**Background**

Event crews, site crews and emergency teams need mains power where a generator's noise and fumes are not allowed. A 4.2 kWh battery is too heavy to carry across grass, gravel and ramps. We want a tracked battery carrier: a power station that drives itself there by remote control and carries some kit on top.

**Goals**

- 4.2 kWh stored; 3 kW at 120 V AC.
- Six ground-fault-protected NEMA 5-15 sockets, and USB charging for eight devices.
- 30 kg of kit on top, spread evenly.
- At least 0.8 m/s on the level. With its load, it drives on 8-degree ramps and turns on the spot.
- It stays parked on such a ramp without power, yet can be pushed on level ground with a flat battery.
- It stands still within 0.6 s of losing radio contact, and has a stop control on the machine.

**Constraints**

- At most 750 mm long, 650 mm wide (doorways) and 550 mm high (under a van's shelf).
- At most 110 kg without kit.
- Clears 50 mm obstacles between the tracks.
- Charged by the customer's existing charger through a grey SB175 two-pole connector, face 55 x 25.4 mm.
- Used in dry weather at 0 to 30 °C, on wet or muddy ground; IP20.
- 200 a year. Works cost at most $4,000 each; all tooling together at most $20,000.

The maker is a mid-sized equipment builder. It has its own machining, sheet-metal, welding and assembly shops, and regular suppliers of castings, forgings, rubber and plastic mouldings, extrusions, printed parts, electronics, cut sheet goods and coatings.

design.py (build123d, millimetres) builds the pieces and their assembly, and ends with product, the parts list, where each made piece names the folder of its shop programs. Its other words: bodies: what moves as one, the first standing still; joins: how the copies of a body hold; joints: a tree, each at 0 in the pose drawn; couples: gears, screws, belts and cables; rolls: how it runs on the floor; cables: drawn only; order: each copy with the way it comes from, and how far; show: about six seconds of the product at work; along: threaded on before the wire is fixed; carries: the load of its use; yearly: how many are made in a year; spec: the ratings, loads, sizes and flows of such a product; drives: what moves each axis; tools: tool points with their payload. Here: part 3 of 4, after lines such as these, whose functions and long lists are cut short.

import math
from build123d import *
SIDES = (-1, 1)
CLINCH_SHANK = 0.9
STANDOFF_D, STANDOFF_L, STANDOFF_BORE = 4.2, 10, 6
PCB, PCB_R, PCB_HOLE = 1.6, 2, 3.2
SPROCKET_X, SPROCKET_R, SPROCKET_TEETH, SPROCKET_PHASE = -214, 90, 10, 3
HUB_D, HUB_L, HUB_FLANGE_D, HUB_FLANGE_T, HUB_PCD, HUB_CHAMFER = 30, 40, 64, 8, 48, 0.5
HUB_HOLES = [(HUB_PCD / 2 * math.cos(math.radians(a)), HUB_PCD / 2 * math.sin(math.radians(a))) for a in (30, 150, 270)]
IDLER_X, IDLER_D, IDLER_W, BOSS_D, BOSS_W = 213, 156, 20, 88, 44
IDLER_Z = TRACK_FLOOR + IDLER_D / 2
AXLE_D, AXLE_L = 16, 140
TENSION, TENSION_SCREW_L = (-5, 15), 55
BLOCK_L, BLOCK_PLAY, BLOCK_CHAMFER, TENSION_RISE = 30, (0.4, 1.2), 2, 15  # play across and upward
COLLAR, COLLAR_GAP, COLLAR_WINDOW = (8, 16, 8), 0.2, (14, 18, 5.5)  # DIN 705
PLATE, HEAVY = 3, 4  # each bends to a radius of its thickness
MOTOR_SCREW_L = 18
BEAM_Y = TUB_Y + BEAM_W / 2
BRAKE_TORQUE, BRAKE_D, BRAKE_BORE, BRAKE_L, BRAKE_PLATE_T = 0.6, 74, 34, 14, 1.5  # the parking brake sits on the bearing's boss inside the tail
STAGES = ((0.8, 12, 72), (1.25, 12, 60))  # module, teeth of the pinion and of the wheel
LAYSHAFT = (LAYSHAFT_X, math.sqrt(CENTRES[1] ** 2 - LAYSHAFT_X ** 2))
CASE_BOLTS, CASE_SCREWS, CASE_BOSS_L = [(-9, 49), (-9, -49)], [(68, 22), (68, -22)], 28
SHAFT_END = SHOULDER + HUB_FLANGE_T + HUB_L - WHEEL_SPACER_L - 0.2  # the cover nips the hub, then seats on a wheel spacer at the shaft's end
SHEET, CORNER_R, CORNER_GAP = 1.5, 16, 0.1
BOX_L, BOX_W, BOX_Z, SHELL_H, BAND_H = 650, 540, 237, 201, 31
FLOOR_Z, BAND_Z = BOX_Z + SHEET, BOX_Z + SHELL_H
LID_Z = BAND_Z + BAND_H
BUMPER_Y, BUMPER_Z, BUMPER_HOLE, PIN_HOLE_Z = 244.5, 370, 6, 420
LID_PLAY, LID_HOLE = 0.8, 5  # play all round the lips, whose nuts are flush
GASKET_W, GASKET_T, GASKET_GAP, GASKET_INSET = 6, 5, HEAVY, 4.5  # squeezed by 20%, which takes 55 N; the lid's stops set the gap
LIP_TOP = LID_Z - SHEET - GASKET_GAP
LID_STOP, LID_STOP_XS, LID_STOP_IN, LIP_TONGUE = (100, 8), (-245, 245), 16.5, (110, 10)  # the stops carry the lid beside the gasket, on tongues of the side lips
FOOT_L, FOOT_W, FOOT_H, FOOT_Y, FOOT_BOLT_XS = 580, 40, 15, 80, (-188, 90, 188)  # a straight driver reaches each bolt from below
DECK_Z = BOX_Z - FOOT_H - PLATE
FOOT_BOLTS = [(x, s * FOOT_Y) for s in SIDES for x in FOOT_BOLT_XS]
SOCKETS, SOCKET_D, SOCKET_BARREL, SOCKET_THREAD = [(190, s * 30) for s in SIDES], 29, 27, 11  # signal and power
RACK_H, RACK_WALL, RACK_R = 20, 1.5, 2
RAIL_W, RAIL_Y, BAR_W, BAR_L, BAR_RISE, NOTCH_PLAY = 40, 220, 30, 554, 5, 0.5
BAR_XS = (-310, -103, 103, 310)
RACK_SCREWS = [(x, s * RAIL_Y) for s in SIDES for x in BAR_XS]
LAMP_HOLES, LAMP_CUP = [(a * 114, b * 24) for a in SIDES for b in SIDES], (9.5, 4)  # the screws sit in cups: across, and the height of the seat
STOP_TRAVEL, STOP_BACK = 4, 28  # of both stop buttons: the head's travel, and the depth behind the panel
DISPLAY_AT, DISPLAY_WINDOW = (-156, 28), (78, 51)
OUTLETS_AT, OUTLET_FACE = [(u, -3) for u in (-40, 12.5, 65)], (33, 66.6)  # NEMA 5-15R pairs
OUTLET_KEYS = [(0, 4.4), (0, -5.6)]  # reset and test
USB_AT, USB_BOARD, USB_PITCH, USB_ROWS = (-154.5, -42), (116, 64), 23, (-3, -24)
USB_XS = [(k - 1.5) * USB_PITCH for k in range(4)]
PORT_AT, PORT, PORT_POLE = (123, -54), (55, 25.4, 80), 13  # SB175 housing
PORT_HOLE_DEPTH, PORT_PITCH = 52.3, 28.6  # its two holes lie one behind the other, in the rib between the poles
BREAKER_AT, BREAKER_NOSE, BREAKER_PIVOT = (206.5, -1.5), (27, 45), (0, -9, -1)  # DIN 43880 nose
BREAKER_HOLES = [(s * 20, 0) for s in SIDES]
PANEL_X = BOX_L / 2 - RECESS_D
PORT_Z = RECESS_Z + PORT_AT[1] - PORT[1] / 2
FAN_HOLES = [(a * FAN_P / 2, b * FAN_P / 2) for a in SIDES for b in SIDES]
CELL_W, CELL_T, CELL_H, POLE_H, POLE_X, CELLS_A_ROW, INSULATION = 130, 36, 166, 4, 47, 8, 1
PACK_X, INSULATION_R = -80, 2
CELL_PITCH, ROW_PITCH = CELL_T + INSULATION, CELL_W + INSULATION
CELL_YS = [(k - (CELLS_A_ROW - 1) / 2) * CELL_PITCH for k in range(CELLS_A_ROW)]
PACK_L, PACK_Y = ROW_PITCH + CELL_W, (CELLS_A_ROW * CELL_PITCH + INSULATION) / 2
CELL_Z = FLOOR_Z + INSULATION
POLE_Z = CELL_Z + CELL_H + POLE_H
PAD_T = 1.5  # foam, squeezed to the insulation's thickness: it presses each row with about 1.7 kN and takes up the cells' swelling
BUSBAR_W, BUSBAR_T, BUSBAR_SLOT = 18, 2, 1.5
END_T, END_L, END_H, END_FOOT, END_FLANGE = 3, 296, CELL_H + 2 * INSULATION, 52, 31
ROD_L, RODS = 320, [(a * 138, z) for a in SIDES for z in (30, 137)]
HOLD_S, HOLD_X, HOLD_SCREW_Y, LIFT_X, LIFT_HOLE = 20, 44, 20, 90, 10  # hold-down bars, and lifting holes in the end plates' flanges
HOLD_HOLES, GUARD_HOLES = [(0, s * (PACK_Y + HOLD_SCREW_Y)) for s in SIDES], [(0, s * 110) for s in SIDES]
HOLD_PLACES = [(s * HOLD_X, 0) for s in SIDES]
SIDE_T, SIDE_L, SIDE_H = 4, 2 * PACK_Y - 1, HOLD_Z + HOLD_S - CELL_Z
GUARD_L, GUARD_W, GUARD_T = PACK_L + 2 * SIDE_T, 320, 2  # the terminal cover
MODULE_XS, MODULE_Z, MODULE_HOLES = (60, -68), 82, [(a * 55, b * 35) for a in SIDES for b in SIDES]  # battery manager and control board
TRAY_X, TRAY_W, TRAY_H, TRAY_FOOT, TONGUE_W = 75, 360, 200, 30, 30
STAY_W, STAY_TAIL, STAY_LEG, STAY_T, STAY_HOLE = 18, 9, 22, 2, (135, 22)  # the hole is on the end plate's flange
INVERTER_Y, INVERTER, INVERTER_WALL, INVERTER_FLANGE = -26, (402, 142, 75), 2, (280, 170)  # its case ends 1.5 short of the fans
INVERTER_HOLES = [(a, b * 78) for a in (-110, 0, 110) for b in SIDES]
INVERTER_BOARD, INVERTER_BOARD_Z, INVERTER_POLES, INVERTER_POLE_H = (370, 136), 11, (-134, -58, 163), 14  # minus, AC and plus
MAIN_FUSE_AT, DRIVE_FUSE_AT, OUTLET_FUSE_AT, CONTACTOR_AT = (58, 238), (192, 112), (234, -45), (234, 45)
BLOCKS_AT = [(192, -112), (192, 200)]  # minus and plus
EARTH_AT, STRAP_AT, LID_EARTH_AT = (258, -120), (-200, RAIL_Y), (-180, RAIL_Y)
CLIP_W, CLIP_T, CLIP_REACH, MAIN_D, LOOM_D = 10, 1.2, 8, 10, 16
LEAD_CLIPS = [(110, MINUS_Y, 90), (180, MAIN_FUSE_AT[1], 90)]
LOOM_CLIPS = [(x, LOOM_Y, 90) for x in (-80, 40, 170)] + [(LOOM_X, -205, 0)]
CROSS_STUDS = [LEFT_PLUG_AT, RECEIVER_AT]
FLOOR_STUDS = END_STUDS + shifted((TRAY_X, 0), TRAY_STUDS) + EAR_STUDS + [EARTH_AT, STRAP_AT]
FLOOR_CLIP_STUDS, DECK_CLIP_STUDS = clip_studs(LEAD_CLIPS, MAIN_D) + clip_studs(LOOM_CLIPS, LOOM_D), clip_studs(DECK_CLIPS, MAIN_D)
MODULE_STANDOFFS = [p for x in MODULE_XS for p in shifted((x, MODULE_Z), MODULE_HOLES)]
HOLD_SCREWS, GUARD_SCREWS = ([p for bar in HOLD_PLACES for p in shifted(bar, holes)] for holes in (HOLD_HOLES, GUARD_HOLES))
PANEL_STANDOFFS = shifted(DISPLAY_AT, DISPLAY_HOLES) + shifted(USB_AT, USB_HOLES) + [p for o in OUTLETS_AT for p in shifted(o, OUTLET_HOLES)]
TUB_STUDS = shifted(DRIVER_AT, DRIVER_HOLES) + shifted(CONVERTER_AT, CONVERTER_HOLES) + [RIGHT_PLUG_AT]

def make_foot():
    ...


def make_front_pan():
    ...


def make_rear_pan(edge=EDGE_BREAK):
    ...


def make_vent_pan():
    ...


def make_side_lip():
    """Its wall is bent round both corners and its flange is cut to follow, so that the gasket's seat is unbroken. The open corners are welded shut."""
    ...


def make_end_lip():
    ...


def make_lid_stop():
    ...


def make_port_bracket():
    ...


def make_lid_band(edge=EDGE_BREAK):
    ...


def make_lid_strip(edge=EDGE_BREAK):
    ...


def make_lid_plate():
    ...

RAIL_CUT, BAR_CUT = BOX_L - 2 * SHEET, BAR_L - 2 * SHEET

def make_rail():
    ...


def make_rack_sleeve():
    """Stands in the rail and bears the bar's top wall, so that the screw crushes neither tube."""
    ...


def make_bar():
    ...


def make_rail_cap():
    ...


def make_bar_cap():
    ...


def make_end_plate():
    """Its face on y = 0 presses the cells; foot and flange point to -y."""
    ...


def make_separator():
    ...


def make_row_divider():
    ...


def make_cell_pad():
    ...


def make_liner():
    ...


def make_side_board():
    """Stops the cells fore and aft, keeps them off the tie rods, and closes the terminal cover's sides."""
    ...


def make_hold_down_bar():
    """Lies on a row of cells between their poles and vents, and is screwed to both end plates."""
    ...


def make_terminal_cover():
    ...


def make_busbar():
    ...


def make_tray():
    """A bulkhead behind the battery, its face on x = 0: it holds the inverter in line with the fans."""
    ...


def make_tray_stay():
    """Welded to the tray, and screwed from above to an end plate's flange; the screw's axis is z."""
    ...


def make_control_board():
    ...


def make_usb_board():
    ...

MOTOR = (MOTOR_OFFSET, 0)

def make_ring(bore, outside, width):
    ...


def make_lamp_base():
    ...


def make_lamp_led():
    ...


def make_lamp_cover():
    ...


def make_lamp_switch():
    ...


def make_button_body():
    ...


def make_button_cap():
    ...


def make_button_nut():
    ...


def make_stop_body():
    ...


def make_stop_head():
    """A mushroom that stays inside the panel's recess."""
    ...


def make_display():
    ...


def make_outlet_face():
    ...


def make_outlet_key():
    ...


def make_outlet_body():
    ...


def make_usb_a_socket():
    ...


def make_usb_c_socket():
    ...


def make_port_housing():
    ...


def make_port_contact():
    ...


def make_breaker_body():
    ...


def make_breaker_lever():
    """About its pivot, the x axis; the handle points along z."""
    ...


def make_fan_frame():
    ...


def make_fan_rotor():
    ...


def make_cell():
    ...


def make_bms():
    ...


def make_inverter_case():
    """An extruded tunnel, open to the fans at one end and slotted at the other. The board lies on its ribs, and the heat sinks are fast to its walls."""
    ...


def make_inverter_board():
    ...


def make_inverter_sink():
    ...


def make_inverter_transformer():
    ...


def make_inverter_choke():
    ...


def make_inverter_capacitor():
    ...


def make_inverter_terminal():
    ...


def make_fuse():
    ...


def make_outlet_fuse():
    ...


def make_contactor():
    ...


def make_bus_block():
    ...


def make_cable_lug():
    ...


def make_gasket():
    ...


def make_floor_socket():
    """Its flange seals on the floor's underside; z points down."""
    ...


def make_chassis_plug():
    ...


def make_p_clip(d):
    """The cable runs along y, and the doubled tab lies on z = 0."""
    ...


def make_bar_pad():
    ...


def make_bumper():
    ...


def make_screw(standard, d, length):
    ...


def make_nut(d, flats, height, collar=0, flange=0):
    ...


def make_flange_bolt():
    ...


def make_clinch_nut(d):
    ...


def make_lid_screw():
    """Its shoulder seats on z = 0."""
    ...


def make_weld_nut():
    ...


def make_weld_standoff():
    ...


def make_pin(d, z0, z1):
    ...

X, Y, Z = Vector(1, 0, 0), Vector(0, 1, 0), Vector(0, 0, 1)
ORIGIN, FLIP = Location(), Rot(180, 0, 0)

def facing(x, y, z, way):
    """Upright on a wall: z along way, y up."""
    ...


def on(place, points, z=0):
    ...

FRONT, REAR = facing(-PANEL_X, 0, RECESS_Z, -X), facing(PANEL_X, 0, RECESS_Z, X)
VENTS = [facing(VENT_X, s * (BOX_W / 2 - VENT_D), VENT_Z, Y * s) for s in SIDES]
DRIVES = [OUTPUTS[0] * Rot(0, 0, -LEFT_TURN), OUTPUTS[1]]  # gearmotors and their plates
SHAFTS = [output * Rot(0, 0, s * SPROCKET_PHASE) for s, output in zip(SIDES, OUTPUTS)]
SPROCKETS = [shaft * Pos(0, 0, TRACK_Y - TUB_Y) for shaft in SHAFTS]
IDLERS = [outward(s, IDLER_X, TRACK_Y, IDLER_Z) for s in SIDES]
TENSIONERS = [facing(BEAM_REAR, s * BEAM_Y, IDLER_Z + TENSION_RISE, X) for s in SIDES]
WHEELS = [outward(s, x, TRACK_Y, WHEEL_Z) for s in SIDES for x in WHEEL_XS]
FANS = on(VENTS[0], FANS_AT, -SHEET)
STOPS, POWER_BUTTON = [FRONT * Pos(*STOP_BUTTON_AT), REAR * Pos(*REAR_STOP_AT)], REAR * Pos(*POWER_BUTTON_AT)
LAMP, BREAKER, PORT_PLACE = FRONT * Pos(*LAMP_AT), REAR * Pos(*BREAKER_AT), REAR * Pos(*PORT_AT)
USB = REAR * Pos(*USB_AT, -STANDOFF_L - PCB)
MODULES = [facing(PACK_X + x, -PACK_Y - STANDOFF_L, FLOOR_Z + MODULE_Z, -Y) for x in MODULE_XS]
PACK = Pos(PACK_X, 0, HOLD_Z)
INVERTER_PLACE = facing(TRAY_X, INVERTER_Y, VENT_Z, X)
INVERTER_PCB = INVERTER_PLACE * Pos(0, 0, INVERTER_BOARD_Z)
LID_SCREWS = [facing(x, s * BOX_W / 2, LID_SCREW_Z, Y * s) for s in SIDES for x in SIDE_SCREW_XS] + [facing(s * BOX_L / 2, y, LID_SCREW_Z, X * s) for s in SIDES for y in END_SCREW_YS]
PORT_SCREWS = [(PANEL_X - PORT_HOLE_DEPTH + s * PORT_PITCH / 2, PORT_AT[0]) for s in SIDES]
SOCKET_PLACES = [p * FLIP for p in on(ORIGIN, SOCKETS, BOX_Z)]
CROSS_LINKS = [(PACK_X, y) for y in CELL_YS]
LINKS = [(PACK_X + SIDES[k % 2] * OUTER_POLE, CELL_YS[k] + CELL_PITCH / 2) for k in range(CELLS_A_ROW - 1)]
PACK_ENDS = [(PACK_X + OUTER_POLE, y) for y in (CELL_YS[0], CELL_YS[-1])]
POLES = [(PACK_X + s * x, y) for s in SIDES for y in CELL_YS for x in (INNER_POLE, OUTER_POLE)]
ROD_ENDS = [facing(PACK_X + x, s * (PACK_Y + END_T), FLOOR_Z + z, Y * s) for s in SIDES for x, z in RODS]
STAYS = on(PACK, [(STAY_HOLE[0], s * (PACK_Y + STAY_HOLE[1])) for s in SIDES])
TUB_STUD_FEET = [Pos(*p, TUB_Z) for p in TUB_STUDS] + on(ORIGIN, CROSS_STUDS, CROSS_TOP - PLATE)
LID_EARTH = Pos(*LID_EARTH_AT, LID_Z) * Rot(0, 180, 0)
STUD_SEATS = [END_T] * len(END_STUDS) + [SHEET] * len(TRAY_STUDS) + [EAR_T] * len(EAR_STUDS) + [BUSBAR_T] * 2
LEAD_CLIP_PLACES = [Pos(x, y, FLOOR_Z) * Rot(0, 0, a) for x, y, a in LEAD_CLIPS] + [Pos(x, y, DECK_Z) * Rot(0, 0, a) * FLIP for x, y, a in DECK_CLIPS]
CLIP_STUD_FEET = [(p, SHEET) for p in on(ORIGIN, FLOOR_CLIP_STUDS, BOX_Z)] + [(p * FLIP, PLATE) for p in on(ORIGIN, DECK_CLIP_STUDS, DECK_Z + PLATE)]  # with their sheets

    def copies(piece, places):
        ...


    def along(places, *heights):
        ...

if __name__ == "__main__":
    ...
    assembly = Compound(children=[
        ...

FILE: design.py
        *copies(make_foot(), [Pos(0, s * FOOT_Y, BOX_Z - FOOT_H + SHEET) for s in SIDES]),  # Foot
        *copies(make_weld_nut(), on(ORIGIN, FOOT_BOLTS, BOX_Z - FOOT_H + SHEET)),  # Foot nut
        FRONT * make_front_pan(),  # Front pan-1
        REAR * make_rear_pan(),  # Rear pan-1
        *copies(make_vent_pan(), VENTS),  # Vent pan
        *copies(make_side_lip(), [Pos(0, s * (BOX_W / 2 - SHEET), BAND_Z) * Rot(0, 0, 90 + 90 * s) for s in SIDES]),  # Side lip
        *copies(make_end_lip(), [Pos(s * (BOX_L / 2 - SHEET), 0, BAND_Z) * Rot(0, 0, 90 * s) for s in SIDES]),  # End lip
        *copies(make_lid_stop(), [Pos(x, s * (BOX_W / 2 - SHEET - LID_STOP_IN), LIP_TOP) for s in SIDES for x in LID_STOP_XS]),  # Lid stop
        Pos(PANEL_X - PORT_HOLE_DEPTH, PORT_AT[0], FLOOR_Z) * make_port_bracket(),  # Port bracket-1
        *copies(make_clinch_nut(3), [p * FLIP for p in along(LID_SCREWS, -2 * SHEET)]),  # Lip nut
        *copies(make_clinch_nut(4), [p * FLIP for p in on(LAMP, LAMP_HOLES, -SHEET)]),  # Lamp nut
        *copies(make_clinch_nut(5), [p * FLIP for p in on(ORIGIN, PORT_SCREWS, PORT_Z - SHEET)]),  # Port nut
        *copies(make_weld_standoff(), [p * FLIP for p in on(REAR, PANEL_STANDOFFS)]),  # Panel standoff
        *copies(make_pin(6, 0, 12), on(ORIGIN, FLOOR_STUDS, BOX_Z)),  # Floor stud
        *copies(make_floor_socket(), SOCKET_PLACES),  # Floor socket
        *copies(make_nut(SOCKET_D, 35, 6), on(ORIGIN, SOCKETS, FLOOR_Z)),  # Socket nut
        *copies(make_chassis_plug(), SOCKET_PLACES),  # Chassis plug
        *copies(make_pin(4, 0, 12), [p for p, _ in CLIP_STUD_FEET]),  # Clip stud
        *copies(make_p_clip(MAIN_D), LEAD_CLIP_PLACES),  # Lead clip
        *copies(make_p_clip(LOOM_D), [Pos(x, y, FLOOR_Z) * Rot(0, 0, a) for x, y, a in LOOM_CLIPS]),  # Loom clip
        *copies(make_nut(4, 7, 3.2, 5), [p * Pos(0, 0, t + 2 * CLIP_T) for p, t in CLIP_STUD_FEET]),  # Clip nut
        *copies(make_bumper(), [facing(BOX_L / 2, s * BUMPER_Y, BUMPER_Z, X) for s in SIDES]),  # Bumper
        *copies(make_flange_bolt(), [p * FLIP for p in on(ORIGIN, FOOT_BOLTS, DECK_Z - PLATE)]),  # Box bolt

        *copies(make_fan_frame(), [p * FLIP for p in FANS]),  # Fan frame
        *copies(make_fan_rotor(), [p * FLIP for p in FANS]),  # Fan rotor
        *copies(make_screw("fan", 5, 10), [p for fan in FANS for p in on(fan, FAN_HOLES, SHEET)]),  # Fan screw
        LAMP * make_lamp_base(),  # Lamp base-1
        LAMP * make_lamp_led(),  # Lamp LED-1
        LAMP * make_lamp_cover(),  # Lamp cover-1
        LAMP * Pos(LAMP_HOLES[0][0], 0) * make_lamp_switch(),  # Lamp switch-1
        *copies(make_screw("ISO7045", 4, 10), on(LAMP, LAMP_HOLES, LAMP_CUP[1])),  # Lamp screw
        *copies(make_stop_body(), STOPS),  # Stop body
        *copies(make_stop_head(), STOPS),  # Stop head
        *copies(make_button_nut(), along(STOPS, 2 - SHEET)),  # Stop nut
        POWER_BUTTON * make_button_body(),  # Button body-1
        POWER_BUTTON * make_button_cap(),  # Button cap-1
        POWER_BUTTON * Pos(0, 0, 2 - SHEET) * make_button_nut(),  # Button nut-1
        REAR * Pos(*DISPLAY_AT) * make_display(),  # Display-1
        *copies(make_outlet_face(), on(REAR, OUTLETS_AT)),  # Outlet face
        *copies(make_outlet_key(), [p for outlet in on(REAR, OUTLETS_AT) for p in on(outlet, OUTLET_KEYS)]),  # Outlet key
        *copies(make_outlet_body(), on(REAR, OUTLETS_AT)),  # Outlet body
        USB * make_usb_board(),  # USB board-1
        *copies(make_usb_a_socket(), on(USB, [(x, USB_ROWS[0]) for x in USB_XS], PCB)),  # USB-A socket
        *copies(make_usb_c_socket(), on(USB, [(x, USB_ROWS[1]) for x in USB_XS], PCB)),  # USB-C socket
        *copies(make_screw("ISO7045", 3, 6), [p * FLIP for p in on(REAR, PANEL_STANDOFFS, -STANDOFF_L - PCB)]),  # Panel screw
        PORT_PLACE * make_port_housing(),  # DC port-1
        *copies(make_port_contact(), on(PORT_PLACE, [(s * PORT_POLE, 0.25) for s in SIDES])),  # DC contact
        *copies(make_screw("ISO7045", 5, 30), on(ORIGIN, PORT_SCREWS, PORT_Z + PORT[1])),  # Port screw
        BREAKER * make_breaker_body(),  # Breaker-1
        BREAKER * Pos(*BREAKER_PIVOT) * Rot(22, 0, 0) * make_breaker_lever(),  # Breaker lever-1
        *copies(make_screw("ISO7045", 3, 8), on(BREAKER, BREAKER_HOLES)),  # Breaker screw

        Pos(PACK_X, 0, FLOOR_Z) * make_liner(),  # Liner-1
        *copies(make_end_plate(), [Pos(PACK_X, s * PACK_Y, FLOOR_Z) * Rot(0, 0, 90 + 90 * s) for s in SIDES]),  # End plate
        *copies(make_cell(), [Pos(PACK_X + s * ROW_PITCH / 2, y, CELL_Z) * Rot(0, 0, 180 * (k % 2)) for k, y in enumerate(CELL_YS) for s in SIDES]),  # Cell
        *copies(make_separator(), [facing(PACK_X, y, CELL_Z + CELL_H / 2, Y) for y in (-PACK_Y, PACK_Y - INSULATION)]),  # Separator
        *copies(make_cell_pad(), [facing(PACK_X, y + (CELL_PITCH - PAD_T) / 2, CELL_Z + CELL_H / 2, Y) for y in CELL_YS[:-1]]),  # Cell pad
        *copies(make_side_board(), [facing(PACK_X + s * PACK_L / 2, 0, CELL_Z + SIDE_H / 2, X * s) for s in SIDES]),  # Side board
        *copies(make_row_divider(), [facing(PACK_X - INSULATION / 2, y, CELL_Z + CELL_H / 2, X) for y in CELL_YS]),  # Row divider
        *copies(make_pin(6, -ROD_L, 0), [facing(PACK_X + x, ROD_L / 2, FLOOR_Z + z, Y) for x, z in RODS]),  # Tie rod
        *copies(make_nut(6, 10, 6, flange=14.2), ROD_ENDS),  # Rod nut
        *copies(make_busbar(), [p * Rot(0, 0, 90) for p in on(ORIGIN, LINKS, POLE_Z)] + on(ORIGIN, CROSS_LINKS, POLE_Z)),  # Busbar
        *copies(make_cable_lug(), [p * Rot(0, 0, 90 * s) for s, p in zip(SIDES, on(ORIGIN, PACK_ENDS, POLE_Z))]),  # Cable lug
        *copies(make_ring(6.1, 11.8, 1.6), on(ORIGIN, POLES, POLE_Z + BUSBAR_T)),  # Pole washer
        *copies(make_screw("ISO4762", 6, 10), on(ORIGIN, POLES, POLE_Z + BUSBAR_T + 1.6)),  # Pole screw
        *copies(make_hold_down_bar(), on(PACK, HOLD_PLACES)),  # Hold-down bar
        *copies(make_bar_pad(), on(PACK, HOLD_PLACES)),  # Bar pad
        *copies(make_clinch_nut(6), [p * FLIP for p in on(PACK, HOLD_SCREWS, -END_T)]),  # Hold-down nut
        *copies(make_screw("ISO4762", 6, 30), on(PACK, HOLD_SCREWS, HOLD_S)),  # Hold-down screw
        PACK * Pos(0, 0, HOLD_S) * make_terminal_cover(),  # Terminal cover-1
        *copies(make_screw("ISO7045", 4, 16), on(PACK, GUARD_SCREWS, HOLD_S + GUARD_T)),  # Cover screw
        *copies(make_ring(3, STANDOFF_D, STANDOFF_L), [p for m in MODULES for p in on(m, MODULE_HOLES, -STANDOFF_L)]),  # Standoff
        MODULES[0] * make_bms(),  # Battery manager-1
        MODULES[1] * make_control_board(),  # Control board-1
        *copies(make_screw("ISO7045", 3, 8), [p for m in MODULES for p in on(m, MODULE_HOLES, PCB)]),  # Board screw

        Pos(TRAY_X, 0, FLOOR_Z) * make_tray(),  # Tray-1
        *copies(make_tray_stay(), STAYS),  # Tray stay
        *copies(make_clinch_nut(5), [p * FLIP for p in along(STAYS, -END_T)]),  # Stay nut
        *copies(make_screw("ISO7045", 5, 8), along(STAYS, STAY_T)),  # Stay screw
        *copies(make_clinch_nut(4), [p * FLIP for p in on(INVERTER_PLACE, INVERTER_HOLES, -SHEET)]),  # Inverter nut
        *copies(make_screw("ISO4762", 4, 6), on(INVERTER_PLACE, INVERTER_HOLES, INVERTER_WALL)),  # Inverter screw
        INVERTER_PLACE * make_inverter_case(),  # Inverter case-1
        INVERTER_PCB * make_inverter_board(),  # Inverter board-1
        *copies(make_inverter_sink(), on(INVERTER_PCB, [(a * 85, b * 51) for a in SIDES for b in SIDES], PCB)),  # Inverter heat sink
        *copies(make_inverter_transformer(), on(INVERTER_PCB, [(-112, 0), (-52, 0)], PCB)),  # Inverter transformer
        *copies(make_inverter_choke(), on(INVERTER_PCB, [(118, 0)], PCB)),  # Inverter choke
        *copies(make_inverter_capacitor(), on(INVERTER_PCB, [(x, y) for x in (44, 75) for y in (-15, 15)], PCB)),  # Inverter capacitor
        *copies(make_inverter_terminal(), on(INVERTER_PLACE, [(y - INVERTER_Y, 0) for y in INVERTER_POLES], INVERTER[2])),  # Inverter terminal
        Pos(*MAIN_FUSE_AT, FLOOR_Z) * Rot(0, 0, 90) * make_fuse(),  # Main fuse-1
        Pos(*DRIVE_FUSE_AT, FLOOR_Z) * make_fuse(),  # Drive fuse-1
        Pos(*OUTLET_FUSE_AT, FLOOR_Z) * make_outlet_fuse(),  # Outlet fuse-1
        *copies(make_cable_lug(), [Pos(*EARTH_AT, FLOOR_Z) * Rot(0, 0, 90), Pos(*STRAP_AT, FLOOR_Z), LID_EARTH * Pos(0, 0, SHEET)]),  # Earth lug
        Pos(*CONTACTOR_AT, FLOOR_Z) * make_contactor(),  # Contactor-1
        *copies(make_bus_block(), [p * Rot(0, 0, 90) for p in on(ORIGIN, BLOCKS_AT, FLOOR_Z)]),  # Bus block
        *copies(make_nut(6, 10, 6, flange=14.2), [Pos(*p, FLOOR_Z + t) for p, t in zip(FLOOR_STUDS, STUD_SEATS)]),  # Floor nut

        Pos(0, 0, BAND_Z) * make_lid_band(),  # Lid band-1
        facing(0, BOX_W / 2 + LID_PLAY, BAND_Z, -Y) * make_lid_strip(),  # Lid strip-1
        Pos(0, 0, LID_Z - SHEET) * make_lid_plate(),  # Lid plate-1
        *copies(make_clinch_nut(5), [p * FLIP for p in on(ORIGIN, RACK_SCREWS, LID_Z - SHEET)]),  # Rack nut
        LID_EARTH * make_pin(6, 0, 12),  # Lid stud-1
        LID_EARTH * Pos(0, 0, SHEET + BUSBAR_T) * make_nut(6, 10, 6, flange=14.2),  # Lid nut-1
        Pos(0, 0, LID_Z - SHEET - GASKET_T) * make_gasket(),  # Gasket-1
        *copies(make_lid_screw(), along(LID_SCREWS, CLINCH_SHANK - 2 * SHEET)),  # Lid screw
        *copies(make_rail(), [Pos(0, s * RAIL_Y, LID_Z + RACK_H / 2) for s in SIDES]),  # Rail
        *copies(make_rail_cap(), [facing(e * RAIL_CUT / 2, s * RAIL_Y, LID_Z + RACK_H / 2, X * e) for s in SIDES for e in SIDES]),  # Rail cap
        *copies(make_rack_sleeve(), on(ORIGIN, RACK_SCREWS, LID_Z + RACK_WALL)),  # Rack sleeve
        *copies(make_bar(), [Pos(x, 0, LID_Z + BAR_RISE + RACK_H / 2) * Rot(0, 0, 90) for x in BAR_XS]),  # Bar
        *copies(make_bar_cap(), [facing(x, s * BAR_CUT / 2, LID_Z + BAR_RISE + RACK_H / 2, Y * s) for x in BAR_XS for s in SIDES]),  # Bar cap
        *copies(make_screw("ISO7045", 5, 30), on(ORIGIN, RACK_SCREWS, LID_Z + BAR_RISE + RACK_H)),  # Rack screw
    ])


# The product


def made(name, material, finish, **more):
    return {name: {"folder": name.lower().replace(" ", "_").replace("-", "_"), "material": material, "finish": finish, **more}}


def bought(name, sold_as, finish=None, material=None, grams=None, **more):
    return {name: {"bought": sold_as, **{k: v for k, v in (("finish", finish), ("material", material), ("grams", grams)) if v}, **more}}


def thread(d, pitch, start, end, male=False):
    return {"male": male, "d": d, "pitch": pitch, "from": list(start), "to": list(end)}


def taps(d, pitch, points, z0, z1):
    return [thread(d, pitch, (x, y, z0), (x, y, z1)) for x, y in points]


def named(piece, *numbers):
    return [f"{piece}-{n}" for n in numbers]


def first(piece, count):
    return named(piece, *range(1, count + 1))


def share(piece, k, each):
    """The copies of the k-th set, counted from 0."""
    return named(piece, *range(k * each + 1, (k + 1) * each + 1))


S235, DC01, BAR_STEEL = "mild steel S235", "steel DC01", "free-cutting steel 11SMnPb30"
YELLOW, WHITE, BLUE, ZINC, BLACK = "#e09a12 paint", "#ecebe4 paint", "#7fb2cc paint", "zinc steel", "blackened steel"
GEARMOTOR = f"brushed DC motor 48 V 350 W 3000 rpm with 30:1 two-stage spur gearbox, 17 mm keyed shaft for 2.5 kN radial; built-in spring-applied brake {BRAKE_TORQUE} N m, coil 0.2 A, with hand release"
WHEEL_UNIT, IDLER_UNIT = "scooter wheel 115 x 24, polyurethane 88A", "sealed ball bearing 16 x 40 x 12, 2RS"
FAN_UNIT, BUTTON_UNIT = "fan with brushless motor, 60 x 60 x 25, 12 V 4.6 W, 6800 rpm, 65 m3/h, 135 Pa", "panel push button 16 mm, latching, flush, 3 A, lit 12 V"
STOP_UNIT = "panel stop button 16 mm, red mushroom head 40 mm, latching, released by a twist, opening contact 3 A"
LAMP_UNIT, OUTLET_UNIT = "COB LED lamp 12 V 8 W with switch, 250 x 60", "duplex GFCI receptacle 125 V 15 A, NEMA 5-15R"
PORT_UNIT, BREAKER_UNIT = "two-pole DC connector SB175, grey, 175 A", "DC circuit breaker 125 A 80 V with panel ears"
INVERTER_UNIT, CONVERTER_UNIT = "cased sine inverter 48 V to 120 V, 3000 W, with an isolated output whose neutral may be bonded to earth, and outputs for two outside fans", "DC converter 48 V to 12 V 15 A, potted, with output limit and plugs"
SOCKET_UNIT = "round panel socket 29 mm, IP68, keyed, with seal and locknut; inserts of 12 poles 15 A and of 2 poles 50 A"

pieces = {
    **{k: v for name in ("Tub", "Cross plate", "Motor plate", "Beam", "Axle seat", "Tension plate", "Saddle", "Upright", "Left bracket", "Right bracket", "Driver stop") for k, v in made(name, S235, YELLOW).items()},
    **made("Deck", S235, WHITE),
    **made("Hub", "steel C45", ZINC, threads=taps(6, 1, HUB_HOLES, HUB_FLANGE_T, 0)),
    **made("Sprocket", "PA6-GF30", "black plastic"),
    **made("Hub cover", S235, "black paint"),
    **made("Tension block", BAR_STEEL, ZINC, threads=[thread(8, 1.25, (BLOCK_L / 2, 0, TENSION_RISE), (-BLOCK_L / 2, 0, TENSION_RISE))]),
    **made("Idler", "acetal (POM)", "black plastic"),
    **{k: v for name in ("Idler spacer", "Idler standoff", "Wheel spacer", "Wheel standoff", "Rack sleeve") for k, v in made(name, BAR_STEEL, ZINC).items()},
    **{k: v for name in ("Floor", "Shell", "Right wall", "Foot", "Front pan", "Rear pan", "Vent pan", "Side lip", "End lip", "Port bracket", "Lid band", "Lid strip", "Lid plate") for k, v in made(name, DC01, WHITE).items()},
    **made("Floor rib", S235, WHITE),
    **made("Lid stop", S235, WHITE),
    **{k: v for name in ("Rail", "Bar") for k, v in made(name, S235, BLUE).items()},
    **{k: v for name in ("Rail cap", "Bar cap") for k, v in made(name, DC01, BLUE).items()},
    **made("End plate", S235, ZINC),
    **{k: v for name in ("Tray", "Tray stay") for k, v in made(name, DC01, ZINC).items()},
    **{k: v for name in ("Liner", "Separator", "Row divider", "Side board", "Terminal cover") for k, v in made(name, "PC V0", "#d9d27a plastic").items()},
    **made("Cell pad", "foam", "black rubber"),
    **made("Hold-down bar", "bakelite", "#6b3a1e plastic", threads=taps(4, 0.7, GUARD_HOLES, HOLD_S, 0)),
    **made("Busbar", "copper", "tin"),
    **made("Control board", "FR4", "green"),
    **made("USB board", "FR4", "green"),

    **bought("Track", "endless rubber track 136 x 58.4 x 24 links, cord-reinforced", "black rubber", "rubber", 2750),
    **bought("Gear case", GEARMOTOR, "aluminium", "aluminium A380", 360, threads=taps(6, 1, CASE_SCREWS, 0, -12)),
    **bought("Motor cap", GEARMOTOR, "aluminium", "aluminium A380", 250),
    **bought("Motor can", GEARMOTOR, "black paint", "steel and ferrite magnets", 700),
    **bought("Motor tail", GEARMOTOR, "aluminium", "aluminium A380", 170),
    **bought("Brake body", GEARMOTOR, ZINC, "steel and copper", 290),
    **bought("Brake disc", GEARMOTOR, "dark grey plastic", "steel with friction linings", 22),
    **bought("Release screw", GEARMOTOR, ZINC, "steel", 0.9),
    **bought("Armature", GEARMOTOR, "copper", "steel and copper", 1150),
    **bought("Layshaft", GEARMOTOR, "steel", "hardened steel 16MnCr5", 220),
    **bought("Output shaft", GEARMOTOR, "steel", "hardened steel 16MnCr5", 900, threads=taps(8, 1.25, [(0, 0)], SHAFT_END, SHAFT_END - 18)),
    **bought("Armature bearing", GEARMOTOR, "steel", "bearing steel 100Cr6", 19),
    **bought("Layshaft bearing", GEARMOTOR, "steel", "bearing steel 100Cr6", 19),
    **bought("Output bearing", GEARMOTOR, "steel", "bearing steel 100Cr6", 69),
    **bought("Inner bearing", GEARMOTOR, "steel", "bearing steel 100Cr6", 22),
    **bought("Shaft seal", GEARMOTOR, "black rubber", "rubber NBR", 7),
    **bought("Key", "parallel key DIN6885 A 5 x 5 x 25, steel C45", "bright steel", "steel C45", 4.7),
    **bought("Idler outer ring", IDLER_UNIT, "steel", "bearing steel 100Cr6", 45),
    **bought("Idler inner ring", IDLER_UNIT, "steel", "bearing steel 100Cr6", 22),
    **bought("Wheel core", WHEEL_UNIT, "black plastic", "PA6", 60),
    **bought("Wheel tyre", WHEEL_UNIT, "#26221f plastic", "polyurethane", 115),
    **bought("Wheel outer ring", "BEARING 608"),
    **bought("Wheel inner ring", "BEARING 608"),
    **bought("Tube plug", "tube end plug, ribbed, for tube 40 x 30 x 1-2.5", "black plastic", "polyethylene", 7),
    **bought("Motor driver", "two-channel DC motor driver 48 V, 2 x 20 A, potted, with sealed plugs, radio input and a stop input; it ramps the sticks' commands over 1.2 s and stops in 0.4 s at its stop input; two brake outputs 48 V 0.5 A, live only while it drives", "black plastic", "aluminium and boards", 700),
    **bought("Converter", CONVERTER_UNIT, "black anodised", "aluminium", 280),
    **bought("Converter base", CONVERTER_UNIT, "aluminium", "aluminium", 40),
    **bought("Receiver", "radio receiver 2.4 GHz, 5 V, 4 channels, pulses stop on loss of signal, potted to IP67, with screw foot and sealed plugs", "#d8d2c4 plastic", "ABS", 20),
    **bought("Motor plug", "keyed four-pole plug and socket, two poles of 30 A and two of 2 A, sealed to IP67, with screw foot", "#e4e2d8 plastic", "PA6", 14),
    **bought("Fan frame", FAN_UNIT, "black plastic", "pbt, glass-filled", 37.7),
    **bought("Fan rotor", FAN_UNIT, "dark grey plastic", "pbt, glass-filled, on a steel ring magnet", 26),
    **bought("Lamp base", LAMP_UNIT, "white plastic", "aluminium", 80),
    **bought("Lamp LED", LAMP_UNIT, "#e6e07a plastic", "silicone on aluminium", 40),
    **bought("Lamp cover", LAMP_UNIT, "clear", "PC", 45),
    **bought("Lamp switch", LAMP_UNIT, "black plastic", "ABS", 2),

    **bought("Button body", BUTTON_UNIT, "stainless steel", "stainless steel 304", 13.7, threads=[thread(16, 1, (0, 0, 0), (0, 0, -15), True)]),
    **bought("Button cap", BUTTON_UNIT, "stainless steel", "stainless steel 304", 2.3),
    **bought("Button nut", BUTTON_UNIT, "nickel", "nickel brass", 2.4, threads=taps(16, 1, [(0, 0)], -2, -5)),
    **bought("Stop body", STOP_UNIT, "black plastic", "PA6", 14, threads=[thread(16, 1, (0, 0, 0), (0, 0, -15), True)]),
    **bought("Stop head", STOP_UNIT, "#d0303c plastic", "PA6", 12),
    **bought("Stop nut", STOP_UNIT, "nickel", "nickel brass", 2.4, threads=taps(16, 1, [(0, 0)], -2, -5)),
    **bought("Display", "display 3.5 inch for the battery manager, fed by its RS485 lead", "#0c0e10 plastic", "glass and board", 70),
    **bought("Outlet face", OUTLET_UNIT, "#f2f2ec plastic", "PC V0", 8),
    **bought("Outlet key", OUTLET_UNIT, "#f2f2ec plastic", "PC V0", 0.2),
    **bought("Outlet body", OUTLET_UNIT, "black plastic", "PC V0", 110),
    **bought("USB-A socket", "USB type A receptacle, upright, 10 high", "#3a3a3c plastic", "brass and PBT", 1.5),
    **bought("USB-C socket", "USB type C receptacle, upright, 10 high, 6 pins", "#3a3a3c plastic", "stainless steel and PBT", 0.8),
    **bought("DC port", PORT_UNIT, "#77787a plastic", "PC", 70),
    **bought("DC contact", PORT_UNIT, "silver", "copper", 5.5),
    **bought("Breaker", BREAKER_UNIT, "#e8e8e2 plastic", "PA6-GF30 V0", 170, threads=taps(3, 0.5, BREAKER_HOLES, -SHEET, -8)),
    **bought("Breaker lever", BREAKER_UNIT, "#d0303c plastic", "PA6", 4),
    **bought("Cell", "prismatic LiFePO4 cell 3.2 V 82 Ah, 130 x 36 x 170, M6 poles", "#2f6fc0 plastic", "aluminium can", 1680, threads=taps(6, 1, [(s * POLE_X, 0) for s in SIDES], CELL_H + POLE_H, CELL_H + POLE_H - 8)),
    **bought("Battery manager", "battery management and protection board 16S LiFePO4 150 A, with balancer, precharge, thermistor, fused sense leads and a contact that closes while it charges", "red anodised", "aluminium and board", 380),
    **bought("Inverter case", INVERTER_UNIT, "aluminium", "aluminium 6063-T6", 1080),
    **bought("Inverter board", INVERTER_UNIT, "#1f7a45 plastic", "FR4", 600),
    **bought("Inverter heat sink", INVERTER_UNIT, "aluminium", "aluminium 6063-T6", 450),
    **bought("Inverter transformer", INVERTER_UNIT, "#c9a227 plastic", "ferrite and copper", 520),
    **bought("Inverter choke", INVERTER_UNIT, "copper", "iron powder and copper", 320),
    **bought("Inverter capacitor", INVERTER_UNIT, "black plastic", "aluminium can", 45),
    **bought("Inverter terminal", INVERTER_UNIT, "dark grey plastic", "brass in PA6", 35),
    **bought("Main fuse", "fuse 150 A 80 V DC in a covered holder", "black plastic", "PA6-GF30 V0", 90),
    **bought("Drive fuse", "covered two-way fuse block 80 V DC, fuses 40 A and 5 A", "black plastic", "PA6-GF30 V0", 85),
    **bought("Outlet fuse", "covered three-way block 250 V AC with neutral and earth bars, a link that bonds them, and thermal cut-outs 20 A, which stay open under voltage and reset when it is switched off", "grey plastic", "PA6-GF30 V0", 95),
    **bought("Contactor", "DC contactor 50 A 80 V, coil 12 V 3 W", "dark grey plastic", "PBT-GF30 V0", 130),
    **bought("Bus block", "covered distribution terminal block, one pole, 160 A", "grey plastic", "brass in PA6", 150),
    **bought("Cable lug", "crimp ring terminal M6, 25 mm2, sleeved", "tin", "copper", 10),
    **bought("Earth lug", "crimp ring terminal M6, 4 mm2, sleeved", "tin", "copper", 4),
    **bought("Pole washer", "spring lock washer M6, DIN 127 B, 6.1 x 11.8 x 1.6", ZINC, "spring steel", 0.8),
    **bought("Gasket", "self-adhesive soft EPDM foam tape 6 x 5, semi-closed cells, 5 kPa at 25%", "black rubber", "foam", 7),
    **bought("Bar pad", "self-adhesive polyurethane foam tape 20 x 1.5, firm", "black rubber", "foam", 3),
    **bought("Floor socket", SOCKET_UNIT, "black plastic", "PA6", 35, threads=[thread(SOCKET_D, 1.5, (0, 0, 0), (0, 0, -SOCKET_THREAD), True), thread(SOCKET_BARREL, 2, (0, 0, 3), (0, 0, 24), True)]),
    **bought("Socket nut", SOCKET_UNIT, "black plastic", "PA6", 3, threads=taps(SOCKET_D, 1.5, [(0, 0)], 0, 6)),
    **bought("Chassis plug", "angled round plug 29 mm, IP68, keyed, with coupling ring and moulded boot", "black plastic", "PA6", 50, threads=taps(SOCKET_BARREL, 2, [(0, 0)], 10, 24)),
    **bought("Lead clip", "nylon P-clip 10 mm, 10 wide, M4, black", "black plastic", "PA6", 0.8),
    **bought("Loom clip", "nylon P-clip 16 mm, 10 wide, M4, black", "black plastic", "PA6", 1.1),
    **bought("Locating pin", "parallel pin 6 x 12 with lead-in, unhardened", YELLOW, S235, 2.6),
    **bought("Lid screw", "shoulder screw M3, shoulder 4 x 3, head 7, sizes of DIN 923, with hexagon socket", BLACK, "steel", 1, threads=[thread(3, 0.5, (0, 0, 0), (0, 0, -4.5), True)]),
    **bought("Cable tie", "black nylon cable tie, 4.8 wide, pulled round a flange", "black plastic", "PA6", 0.7),
    **bought("Tension collar", "set collar 8 x 16 x 8, DIN 705 A", ZINC, "steel", 9, threads=[thread(4, 0.7, (0, COLLAR[1] / 2, COLLAR[2] / 2), (0, COLLAR[0] / 2, COLLAR[2] / 2))]),
    **bought("Box bolt", "serrated hex flange bolt M8 x 16, class 8.8, zinc plated, DIN 6921", ZINC, "steel, class 8.8", 16, threads=[thread(8, 1.25, (0, 0, 0), (0, 0, -16), True)]),
    **bought("Bumper", "push-in rubber bumper 8 mm for a 6 mm hole", "#ecebe4 plastic", "silicone", 0.3),
    **bought("Panel standoff", "tapped weld stud M3, 5 x 8.5, ISO 13918 IT", WHITE, S235, 1, threads=taps(3, 0.5, [(0, 0)], STANDOFF_L, STANDOFF_L - STANDOFF_BORE)),
    **{k: v for name, colour in (("Wheel nut", YELLOW), ("Foot nut", WHITE)) for k, v in bought(name, "hexagon weld nut M8, DIN 929", colour, S235, 5, threads=taps(8, 1.25, [(0, 0)], -0.9, 5.6)).items()},
    **{k: v for name in ("Rod nut", "Floor nut", "Lid nut") for k, v in bought(name, "serrated flange nut M6, class 8, zinc plated, DIN 6923", ZINC, "steel, class 8", 3.8, threads=taps(6, 1, [(0, 0)], 0, 6)).items()},
    **bought("Idler axle", f"socket head cap screw M16 x {AXLE_L}, class 12.9, fully threaded", BLACK, "steel, class 12.9", 240, threads=[thread(AXLE_D, 2, (0, 0, 0), (0, 0, -AXLE_L), True)]),
    **bought("Fan screw", "self-tapping fan screw 5 x 10", ZINC, "steel", 1.4, threads=[thread(5, -1.6, (0, 0, 0), (0, 0, -10), True)]),
    **{k: v for name, size in (("Axle washer", "ISO7089 M16"), ("Axle nut", "ISO4032 M16"), ("Hub screw", "ISO7380 M6x50"), ("Shaft bolt", "ISO4017 M8x25"),
                               ("Wheel axle", "ISO4762 M8x55"), ("Saddle bolt", "ISO4762 M6x50"), ("Saddle nut", "ISO7040 M6")) for k, v in bought(name, size, BLACK).items()},
    **{k: v for name, size in (("Motor bolt", "ISO4762 M6x45"), ("Motor nut", "ISO7040 M6"), ("Motor screw", f"ISO7380 M6x{MOTOR_SCREW_L}"), ("Tension screw", f"ISO4017 M8x{TENSION_SCREW_L}"), ("Collar screw", "ISO4026 M4x4"),
                               ("Tub stud", "STUD M4x12"), ("Tub nut", "ISO10511 M4"), ("Lamp nut", "CLINCH M4"), ("Stay nut", "CLINCH M5"), ("Port nut", "CLINCH M5"),
                               ("Rack nut", "CLINCH M5"), ("Floor stud", "STUD M6x12"), ("Lid stud", "STUD M6x12"), ("Lamp screw", "ISO7045 M4x10"), ("Panel screw", "ISO7045 M3x6"),
                               ("Port screw", "ISO7045 M5x30"), ("Breaker screw", "ISO7045 M3x8"), ("Tie rod", f"ROD M6x{ROD_L}"), ("Pole screw", "ISO4762 M6x10"), ("Stay screw", "ISO7045 M5x8"),
                               ("Standoff", "STANDOFF M3x10"), ("Board screw", "ISO7045 M3x8"), ("Rack screw", "ISO7045 M5x30"), ("Lip nut", "CLINCH M3"), ("Clip stud", "STUD M4x12"), ("Clip nut", "ISO10511 M4"),
                               ("Hold-down nut", "CLINCH M6"), ("Hold-down screw", "ISO4762 M6x30"), ("Cover screw", "ISO7045 M4x16"), ("Inverter nut", "CLINCH M4"),
                               ("Inverter screw", "ISO4762 M4x6")) for k, v in bought(name, size).items()},
}

bodies, joints, couples, drives, wheels, joins, order = {"frame": []}, [], [], [], [], [], []


def hinge(name, copies, place, base="frame", axis=None, **more):
    bodies[name] = copies
    joints.append({"name": name, "type": "hinge", "on": base, "moves": name, "at": list(place.position), "axis": list(axis or place.z_axis.direction), **more})


def join(how, some, others):
    """Each of some to the one other, or pair by pair."""
    joins.extend([a, b, how] for a, b in zip(some, others if len(others) > 1 else others * len(some)))


for k, (side, hand) in enumerate(zip(SIDES, ("left", "right"))):
    n = k + 1
    sprocket, slide, idler = f"{hand} sprocket", f"{hand} tension", f"{hand} idler"
    hinge(sprocket, [f"{p}-{n}" for p in ("Output shaft", "Key", "Hub", "Sprocket", "Hub cover", "Shaft bolt")] + share("Hub screw", k, 3) + [f"Wheel spacer-{len(WHEELS) + n}"], SPROCKETS[k], axis=-Y)
    hinge(f"{hand} layshaft", [f"Layshaft-{n}"], DRIVES[k] * Pos(*LAYSHAFT), axis=-Y)
    hinge(f"{hand} armature", [f"Armature-{n}", f"Brake disc-{n}"], DRIVES[k] * Pos(*MOTOR), axis=-Y)
    # The axle's nut clamps seat, beam, block and tub wall; it is slackened before the slide moves, but counts as one body with the axle
    bodies[slide] = [f"{p}-{n}" for p in ("Tension block", "Idler axle", "Idler spacer", "Idler standoff", "Axle washer", "Axle nut")] + share("Idler inner ring", k, 2)
    joints.append({"name": slide, "type": "slide", "on": "frame", "moves": slide, "at": [IDLER_X, side * BEAM_Y, IDLER_Z], "axis": [1, 0, 0], "range": list(TENSION), "holds_by": [f"Idler standoff-{n}", f"Axle seat-{n}"]})
    hinge(f"{hand} tension screw", [f"{p}-{n}" for p in ("Tension screw", "Tension collar", "Collar screw")], TENSIONERS[k], axis=-X, range=[t * 360 / 1.25 for t in TENSION])
    hinge(idler, [f"Idler-{n}"] + share("Idler outer ring", k, 2), IDLERS[k], base=slide, axis=-Y)
    couples += [{"follows": f"{hand} layshaft", "drive": sprocket, "ratio": -STAGES[1][2] / STAGES[1][1], "between": [f"Layshaft-{n}", f"Output shaft-{n}"], "unit": True},
                {"follows": f"{hand} armature", "drive": f"{hand} layshaft", "ratio": -STAGES[0][2] / STAGES[0][1], "between": [f"Armature-{n}", f"Layshaft-{n}"], "unit": True},
                {"follows": slide, "drive": f"{hand} tension screw", "ratio": 1.25 / 360, "between": [f"Tension block-{n}", f"Tension screw-{n}"]},
                {"follows": idler, "drive": sprocket, "ratio": 2 * SPROCKET_R / IDLER_D, "between": [f"Idler-{n}", f"Sprocket-{n}"], "belt": f"Track-{n}"}]
    for j, which in enumerate(("front", "rear"), 2 * k):
        hinge(f"{hand} {which} wheel", [f"Wheel core-{j + 1}", f"Wheel tyre-{j + 1}"] + share("Wheel outer ring", j, 2), WHEELS[j], axis=-Y)
        join("press", share("Wheel outer ring", j, 2), [f"Wheel core-{j + 1}"])
    wheels.append([sprocket, f"Sprocket-{n}"])
    # 350 W at 3000 rpm is 1.1 N m; 30:1 at 85% gives 28 N m, and twice that at the driver's 20 A. 100 rpm is 0.97 m/s.
    # The output shaft's bearings are 46 apart, so the outer one (5 kN static) takes 1.9 times the sprocket's load
    drives.append({"joint": sprocket, "by": [f"Motor can-{n}", f"Armature-{n}"], "rated": 28, "peak": 56, "speed": 600, "brake": True})
    join("press", share("Idler outer ring", k, 2), [f"Idler-{n}"])
    join("weld", [f"Motor plate-{n}", f"Beam-{n}"] + share("Upright", k, 2), ["Tub-1"])  # MAG fillets
    join("weld", [f"Saddle-{n}", f"Tension plate-{n}", f"Axle seat-{n}"], [f"Beam-{n}"])
    join("weld", [f"Locating pin-{n}"], [f"{hand.title()} bracket-1"])  # from below
    join("weld", share("Upright", k, 2), [f"{hand.title()} bracket-1"])
    join("weld", share("Wheel nut", k, 2), [f"Saddle-{n}"])
    join("weld", share("Foot nut", k, 3), [f"Foot-{n}"])
    join("weld", ["Floor-1", f"Vent pan-{n}", f"Side lip-{n}"], ["Right wall-1" if k else "Shell-1"])  # TIG, stitched; the seams are sealed before coating
    join("weld", share("Rail cap", k, 2) + first("Bar", len(BAR_XS)), [f"Rail-{n}"])
    join("press", [f"Tube plug-{n}"], [f"Beam-{n}"])
    join("press", share("Lip nut", k, 3), [f"Side lip-{n}"])
    join("weld", share("Lid stop", k, 2), [f"Side lip-{n}"])
    join("press", named("Lip nut", 7 + 2 * k, 8 + 2 * k), [f"End lip-{n}"])
    join("press", first("Hold-down nut", 4)[k::2], [f"End plate-{n}"])

for k, fan in enumerate(("lower fan", "upper fan")):
    hinge(fan, [f"Fan rotor-{k + 1}"], FANS[k])
    drives.append({"joint": fan, "by": [f"Fan frame-{k + 1}", f"Fan rotor-{k + 1}"], "rated": 0.0035, "peak": 0.007, "speed": 40800})
for button, place, cap, body, travel in (("front stop button", STOPS[0], "Stop head-1", "Stop body-1", STOP_TRAVEL), ("rear stop button", STOPS[1], "Stop head-2", "Stop body-2", STOP_TRAVEL),
                                         ("power button", POWER_BUTTON, "Button cap-1", "Button body-1", 2.5)):
    bodies[button] = [cap]
    joints.append({"name": button, "type": "slide", "on": "frame", "moves": button, "at": list(place.position), "axis": list(-place.z_axis.direction), "range": [0, travel],
                   "holds_by": [cap, body]})
hinge("breaker", ["Breaker lever-1"], BREAKER * Pos(*BREAKER_PIVOT), axis=-Y, range=[0, 44], holds_by=["Breaker lever-1", "Breaker-1"])

join("weld", ["Cross plate-1", "Driver stop-1"], ["Tub-1"])
join("weld", ["Right wall-1", "Front pan-1", "Rear pan-1"] + first("End lip", 2) + first("Floor rib", 2), ["Shell-1"])
join("weld", ["Lid strip-1"], ["Lid band-1"])
join("snap", first("Bumper", 2), ["Shell-1"])
join("weld", first("Foot", 2) + first("Floor rib", 2) + ["Port bracket-1"], ["Floor-1"])
join("weld", ["Lid band-1", "Lid strip-1"], ["Lid plate-1"])
join("weld", first("Bar cap", 8), [bar for bar in first("Bar", 4) for _ in SIDES])
join("press", first("Lamp nut", 4), ["Front pan-1"])
join("press", first("Port nut", 2), ["Port bracket-1"])
join("press", first("Rack nut", 8), ["Lid plate-1"])
join("weld", first("Panel standoff", len(PANEL_STANDOFFS)), ["Rear pan-1"])  # capacitor-discharge stud welds, which leave the front unmarked
join("press", first("Floor stud", len(FLOOR_STUDS)), ["Floor-1"])
join("press", first("Standoff", len(MODULE_STANDOFFS)), ["End plate-1"])
join("press", first("Inverter nut", len(INVERTER_HOLES)), ["Tray-1"])
join("press", first("Clip stud", len(CLIP_STUD_FEET)), ["Floor-1"] * len(FLOOR_CLIP_STUDS) + ["Deck-1"] * len(DECK_CLIP_STUDS))
join("press", first("Stay nut", 2), first("End plate", 2))
join("weld", first("Tray stay", 2), ["Tray-1"])
join("press", first("Tub stud", len(TUB_STUD_FEET)), ["Tub-1"] * len(TUB_STUDS) + ["Cross plate-1"] * len(CROSS_STUDS))
join("press", ["Lid stud-1"], ["Lid plate-1"])
join("tie", first("Cable tie", 2), ["Cross plate-1"])
join("solder", first("USB-A socket", 4) + first("USB-C socket", 4), ["USB board-1"])
join("glue", ["Gasket-1"] + first("Bar pad", 2), ["Lid plate-1"] + first("Hold-down bar", 2))  # the tapes come with their adhesive
join("glue", ["Liner-1"] + first("Separator", 2), ["Floor-1"] + first("End plate", 2))  # so do the insulating sheets and the pads
join("glue", first("Cell pad", CELLS_A_ROW - 1) + first("Row divider", CELLS_A_ROW), first("Cell", 2 * CELLS_A_ROW - 2)[::2] + first("Cell", 2 * CELLS_A_ROW)[::2])
join("glue", first("Side board", 2), named("Cell", CELLS_A_ROW - 1, CELLS_A_ROW))  # a strip of transfer tape


def put(copies, way=None, travel=40, **more):
    return {"put": copies if isinstance(copies, list) else [copies], **({"from": list(way), "travel": travel} if way else {}), **more}


def group(name, steps, way, travel):
    return [{"group": name, "steps": steps}, put(f"@{name}", way, travel)]


# Screws in the running gear that have no lock nut, and the lamp's, lid's and rack's, are set with a medium threadlocker that is safe on plastics, which no join names

# The chassis gets its studs, and is welded and coated
order += [put("Tub-1"), put(first("Tub stud", len(TUB_STUDS)), -Z, 20), put("Driver stop-1", Z, 20)]
order += group("cross plate", [put("Cross plate-1"), put(first("Tub stud", len(TUB_STUD_FEET))[len(TUB_STUDS):], -Z, 20)], -X, 40)
for k, (side, hand) in enumerate(zip(SIDES, ("Left", "Right"))):
    order += [put(f"Motor plate-{k + 1}", Y * side), put(f"Beam-{k + 1}", Y * side), put(f"Tension plate-{k + 1}", X), put(f"Axle seat-{k + 1}", Y * side)]
    order += group(f"saddle {k + 1}", [put(f"Saddle-{k + 1}"), put(share("Wheel nut", k, 2), Y * -side, 15)], Y * side, 40)
    order += [put(share("Upright", k, 2), Z, 80)] + group(f"bracket {k + 1}", [put(f"{hand} bracket-1"), put(f"Locating pin-{k + 1}", -Z, 15)], Z, 80)

# Tensioners, whose blocks go through the beams before the saddles' bolts do
for k, side in enumerate(SIDES):
    n, out = k + 1, Y * side
    order += [put(f"Tension block-{n}", path=[[-334, 0, 0], list(out * 50)]), put(f"Tension collar-{n}", Z, 30), put(f"Tension screw-{n}", X, 60), put(f"Collar screw-{n}", Z, 15),
              put(f"Tube plug-{n}", -X, 20), put(share("Saddle bolt", k, 2), out, 55), put(share("Saddle nut", k, 2), -out, 20)]

# Drive electrics
order += [put(["Converter-1", "Converter base-1"], path=[[0, 0, 20], [340, 0, 0]])]
order += [put("Motor driver-1", path=[[0, 0, 20], [260, 0, 0]]), put("Motor plug-2", Z, 160), put(first("Tub nut", len(TUB_STUDS)), Z, 160)]

# Running gear, one side after the other
for k, side in enumerate(SIDES):
    n, out = k + 1, Y * side
    gearmotor = [f"{p}-{n}" for p in ("Gear case", "Motor cap", "Motor can", "Motor tail", "Brake body", "Brake disc", "Armature", "Layshaft", "Output shaft", "Output bearing", "Inner bearing", "Shaft seal")]
    order += [put(gearmotor + share("Release screw", k, 2) + share("Armature bearing", k, 2) + share("Layshaft bearing", k, 2), path=[list(out * -73), [-160, 0, 0]]),
              put(share("Motor bolt", k, 2) + share("Motor screw", k, 2), out, 50), put(share("Motor nut", k, 2), -out, 15),
              put(f"Key-{n}", SHAFTS[k].x_axis.direction, 10), put(f"Hub-{n}", out, 60)]
    # The track's lugs are too high to be levered over the wheels. It is laid round them while they are loose, and the set slides onto the hub and into the beam.
    # To change a track, the idler's nut, the wheels' screws and the hub's cover come off, and the set is drawn off again
    running = [put(f"Sprocket-{n}")]
    for j in (2 * k, 2 * k + 1):
        rings = [[f"Wheel outer ring-{2 * j + i}", f"Wheel inner ring-{2 * j + i}"] for i in (1, 2)]
        running += group(f"wheel {j + 1}", [put([f"Wheel core-{j + 1}", f"Wheel tyre-{j + 1}"]), put(rings[0], -out, 20), put(f"Wheel spacer-{j + 1}", out, 30), put(rings[1], out, 20),
                                            put(f"Wheel axle-{j + 1}", out, 60), put(f"Wheel standoff-{j + 1}", -out, 40)], out, 80)
    rings = [[f"Idler outer ring-{2 * k + i}", f"Idler inner ring-{2 * k + i}"] for i in (1, 2)]
    running += group(f"idler {n}", [put(f"Idler-{n}"), put(rings[0], -out, 20), put(f"Idler spacer-{n}", out, 40), put(rings[1], out, 20), put(f"Idler axle-{n}", out, AXLE_L + 10), put(f"Idler standoff-{n}", -out, AXLE_L - 30)], out, AXLE_L)
    order += group(f"track set {n}", running + [put(f"Track-{n}", in_place="wound")], out, 140)
    order += [put(f"Wheel spacer-{len(WHEELS) + n}", out, 20), put(f"Hub cover-{n}", out, 20), put(share("Hub screw", k, 3) + [f"Shaft bolt-{n}"], out, 60),
              put(f"Axle washer-{n}", -out, 60), put(f"Axle nut-{n}", -out, 60)]

# The chassis' leads are plugged into their units and clipped to the deck, which then goes onto the pins
FLOOR_CLIPS, ALL_CLIPS = len(FLOOR_CLIP_STUDS), len(CLIP_STUD_FEET)
order += [put(["Motor plug-1", "Receiver-1"], path=[[0, 0, 12], [-70, 0, 0]]), put(first("Tub nut", len(TUB_STUD_FEET))[len(TUB_STUDS):], Z, 80), put(first("Cable tie", 2), in_place="tied")]
order += group("deck", [put("Deck-1"), put(first("Clip stud", ALL_CLIPS)[FLOOR_CLIPS:], Z, 15), put(first("Lead clip", len(LEAD_CLIP_PLACES))[len(LEAD_CLIPS):], -Z, 15),
                        put(first("Clip nut", ALL_CLIPS)[FLOOR_CLIPS:], -Z, 15)], Z, 40)

# The box's sheets get their nuts and studs, and are welded and coated with threads and earth points masked; then the panel parts go in
box = [put("Floor-1"), put(first("Floor stud", len(FLOOR_STUDS)) + first("Clip stud", FLOOR_CLIPS), -Z, 20)]
for k in range(2):
    box += group(f"foot {k + 1}", [put(f"Foot-{k + 1}"), put(share("Foot nut", k, 3), Z, 20)], -Z, 30)
box += group("port bracket", [put("Port bracket-1"), put(first("Port nut", 2), -Z, 10)], Z, 30)
box += [put("Shell-1", Z, 20), put("Right wall-1", Y, 20), put(first("Floor rib", 2), Z, 210)]
box += group("front pan", [put("Front pan-1"), put(first("Lamp nut", 4), X, 10)], X, 40)
box += group("rear pan", [put("Rear pan-1"), put(first("Panel standoff", len(PANEL_STANDOFFS)), -X, 15)], Z, 200)
for k, side in enumerate(SIDES):
    box += [put(f"Vent pan-{k + 1}", Y * -side, 30)]
    box += group(f"side lip {k + 1}", [put(f"Side lip-{k + 1}"), put(share("Lip nut", k, 3), Y * -side, 10), put(share("Lid stop", k, 2), Z, 10)], Z, 30)
    box += group(f"end lip {k + 1}", [put(f"End lip-{k + 1}"), put(named("Lip nut", 7 + 2 * k, 8 + 2 * k), X * -side, 10)], Z, 30)
box += [put(first("Floor socket", 2), -Z, 15), put(first("Socket nut", 2), Z, 15), put(first("Bumper", 2), X, 15)]
box += [put(first("Lead clip", len(LEAD_CLIPS)), Z, 240), put(first("Loom clip", len(LOOM_CLIPS)), path=[[0, 0, 15], [0, 10, 0], [0, 0, 225]]), put(first("Clip nut", FLOOR_CLIPS), Z, 240)]
box += [put([f"Fan frame-{n}", f"Fan rotor-{n}"], Y, 30) for n in (1, 2)] + [put(first("Fan screw", 8), -Y, 25)]
box += [put(["Lamp base-1", "Lamp LED-1", "Lamp cover-1", "Lamp switch-1"], -X), put(first("Lamp screw", 4), -X)]
for n, side in zip((1, 2), SIDES):
    box += [put([f"Stop body-{n}", f"Stop head-{n}"], X * side, 45), put(f"Stop nut-{n}", X * -side)]
box += [put(["Button body-1", "Button cap-1"], X, 45), put("Button nut-1", -X)]
box += [put("Display-1", -X, 20)] + [put([f"Outlet face-{n}", f"Outlet body-{n}"] + share("Outlet key", n - 1, 2), -X, 20) for n in (1, 2, 3)]
box += group("usb", [put("USB board-1"), put(first("USB-A socket", 4) + first("USB-C socket", 4), X, 10)], -X, 20)
box += [put(first("Panel screw", len(PANEL_STANDOFFS)), -X, 80), put(["DC port-1"] + first("DC contact", 2), -X, 30), put(first("Port screw", 2), Z),
        put(["Breaker-1", "Breaker lever-1"], -X, 30), put(first("Breaker screw", 2), X, 15)]
order += group("box", box, Z, 50) + [put(first("Box bolt", 6), -Z, 220), put(first("Chassis plug", 2), -Z, 20)]  # from below, so that the box comes off without being opened

# Battery, inverter and switchgear
pack = [put("End plate-1"), put(first("Standoff", len(MODULE_STANDOFFS)), Y, 15), put(named("Hold-down nut", 1, 3) + ["Stay nut-1"], -Z, 10), put("Separator-1", Y, 10)]
for k in range(CELLS_A_ROW):
    pack += [put(f"Cell-{2 * k + 1}", Y), put(f"Row divider-{k + 1}", Y), put(f"Cell-{2 * k + 2}", Y), put(f"Cell pad-{k + 1}" if k + 1 < CELLS_A_ROW else "Separator-2", Y, 10)]
pack += group("end plate", [put("End plate-2"), put(named("Hold-down nut", 2, 4) + ["Stay nut-2"], -Z, 10)], Y, 20) + [put(f"Side board-{k + 1}", X * s, 20) for k, s in enumerate(SIDES)]
pack += [put(first("Tie rod", 4), Y, ROD_L), put(share("Rod nut", 0, 4), -Y, 20), put(share("Rod nut", 1, 4), Y, 20)]
for n in (1, 2):
    pack += group(f"hold-down {n}", [put(f"Hold-down bar-{n}"), put(f"Bar pad-{n}", -Z, 10)], Z, 30)
pack += [put(first("Hold-down screw", 4), Z), put(["Battery manager-1", "Control board-1"], -Y, 20), put(first("Board screw", 8), -Y, 15),
         put(first("Busbar", 15) + first("Cable lug", 2), Z, 30), put(first("Pole washer", 32), Z, 30), put(first("Pole screw", 32), Z, 30),
         put("Terminal cover-1", Z, 20), put(first("Cover screw", 4), Z, 20)]
order += [put("Liner-1", Z, 240)] + group("battery", pack, Z, 240)  # covered, and hung by the end plates' lifting holes
inverter = ["Inverter case-1", "Inverter board-1"] + first("Inverter heat sink", 4) + first("Inverter transformer", 2) + ["Inverter choke-1"] + first("Inverter capacitor", 4) + first("Inverter terminal", 3)
order += group("inverter", [put("Tray-1"), put(first("Tray stay", 2), -X, 10), put(first("Inverter nut", len(INVERTER_HOLES)), -X, 10),
                            put(inverter, X, 20), put(first("Inverter screw", len(INVERTER_HOLES)), X, 100)], Z, 240)
order += [put(["Main fuse-1", "Drive fuse-1", "Outlet fuse-1", "Contactor-1"] + first("Earth lug", 2) + first("Bus block", 2), Z, 240),
          put(first("Floor nut", len(FLOOR_STUDS)), Z, 240), put(first("Stay screw", 2), Z, 80)]

# Lid and rack
order += group("lid", [put("Lid plate-1"), put(first("Rack nut", 8), -Z, 10), put("Lid stud-1", Z, 15), put("Lid band-1", -Z), put("Lid strip-1", Y), put("Gasket-1", -Z),
                       put("Earth lug-3", -Z, 15), put("Lid nut-1", -Z, 15)], Z, 40)
order += [put(share("Lid screw", k, 3), Y * s, 15) for k, s in enumerate(SIDES)] + [put(named("Lid screw", 7 + 2 * k, 8 + 2 * k), X * s, 15) for k, s in enumerate(SIDES)]
rack = [put("Rail-1"), put("Rail-2", Y), put(first("Rack sleeve", len(RACK_SCREWS)), Z), put(first("Bar", len(BAR_XS)), Z)]  # one weldment, which shuts the sleeves in
for k, side in enumerate(SIDES):
    rack += [put(first("Rail cap", 4)[k::2], X * side, 10), put(first("Bar cap", 8)[k::2], Y * side, 10)]
order += group("rack", rack, Z, 30) + [put(first("Rack screw", len(RACK_SCREWS)), Z)]
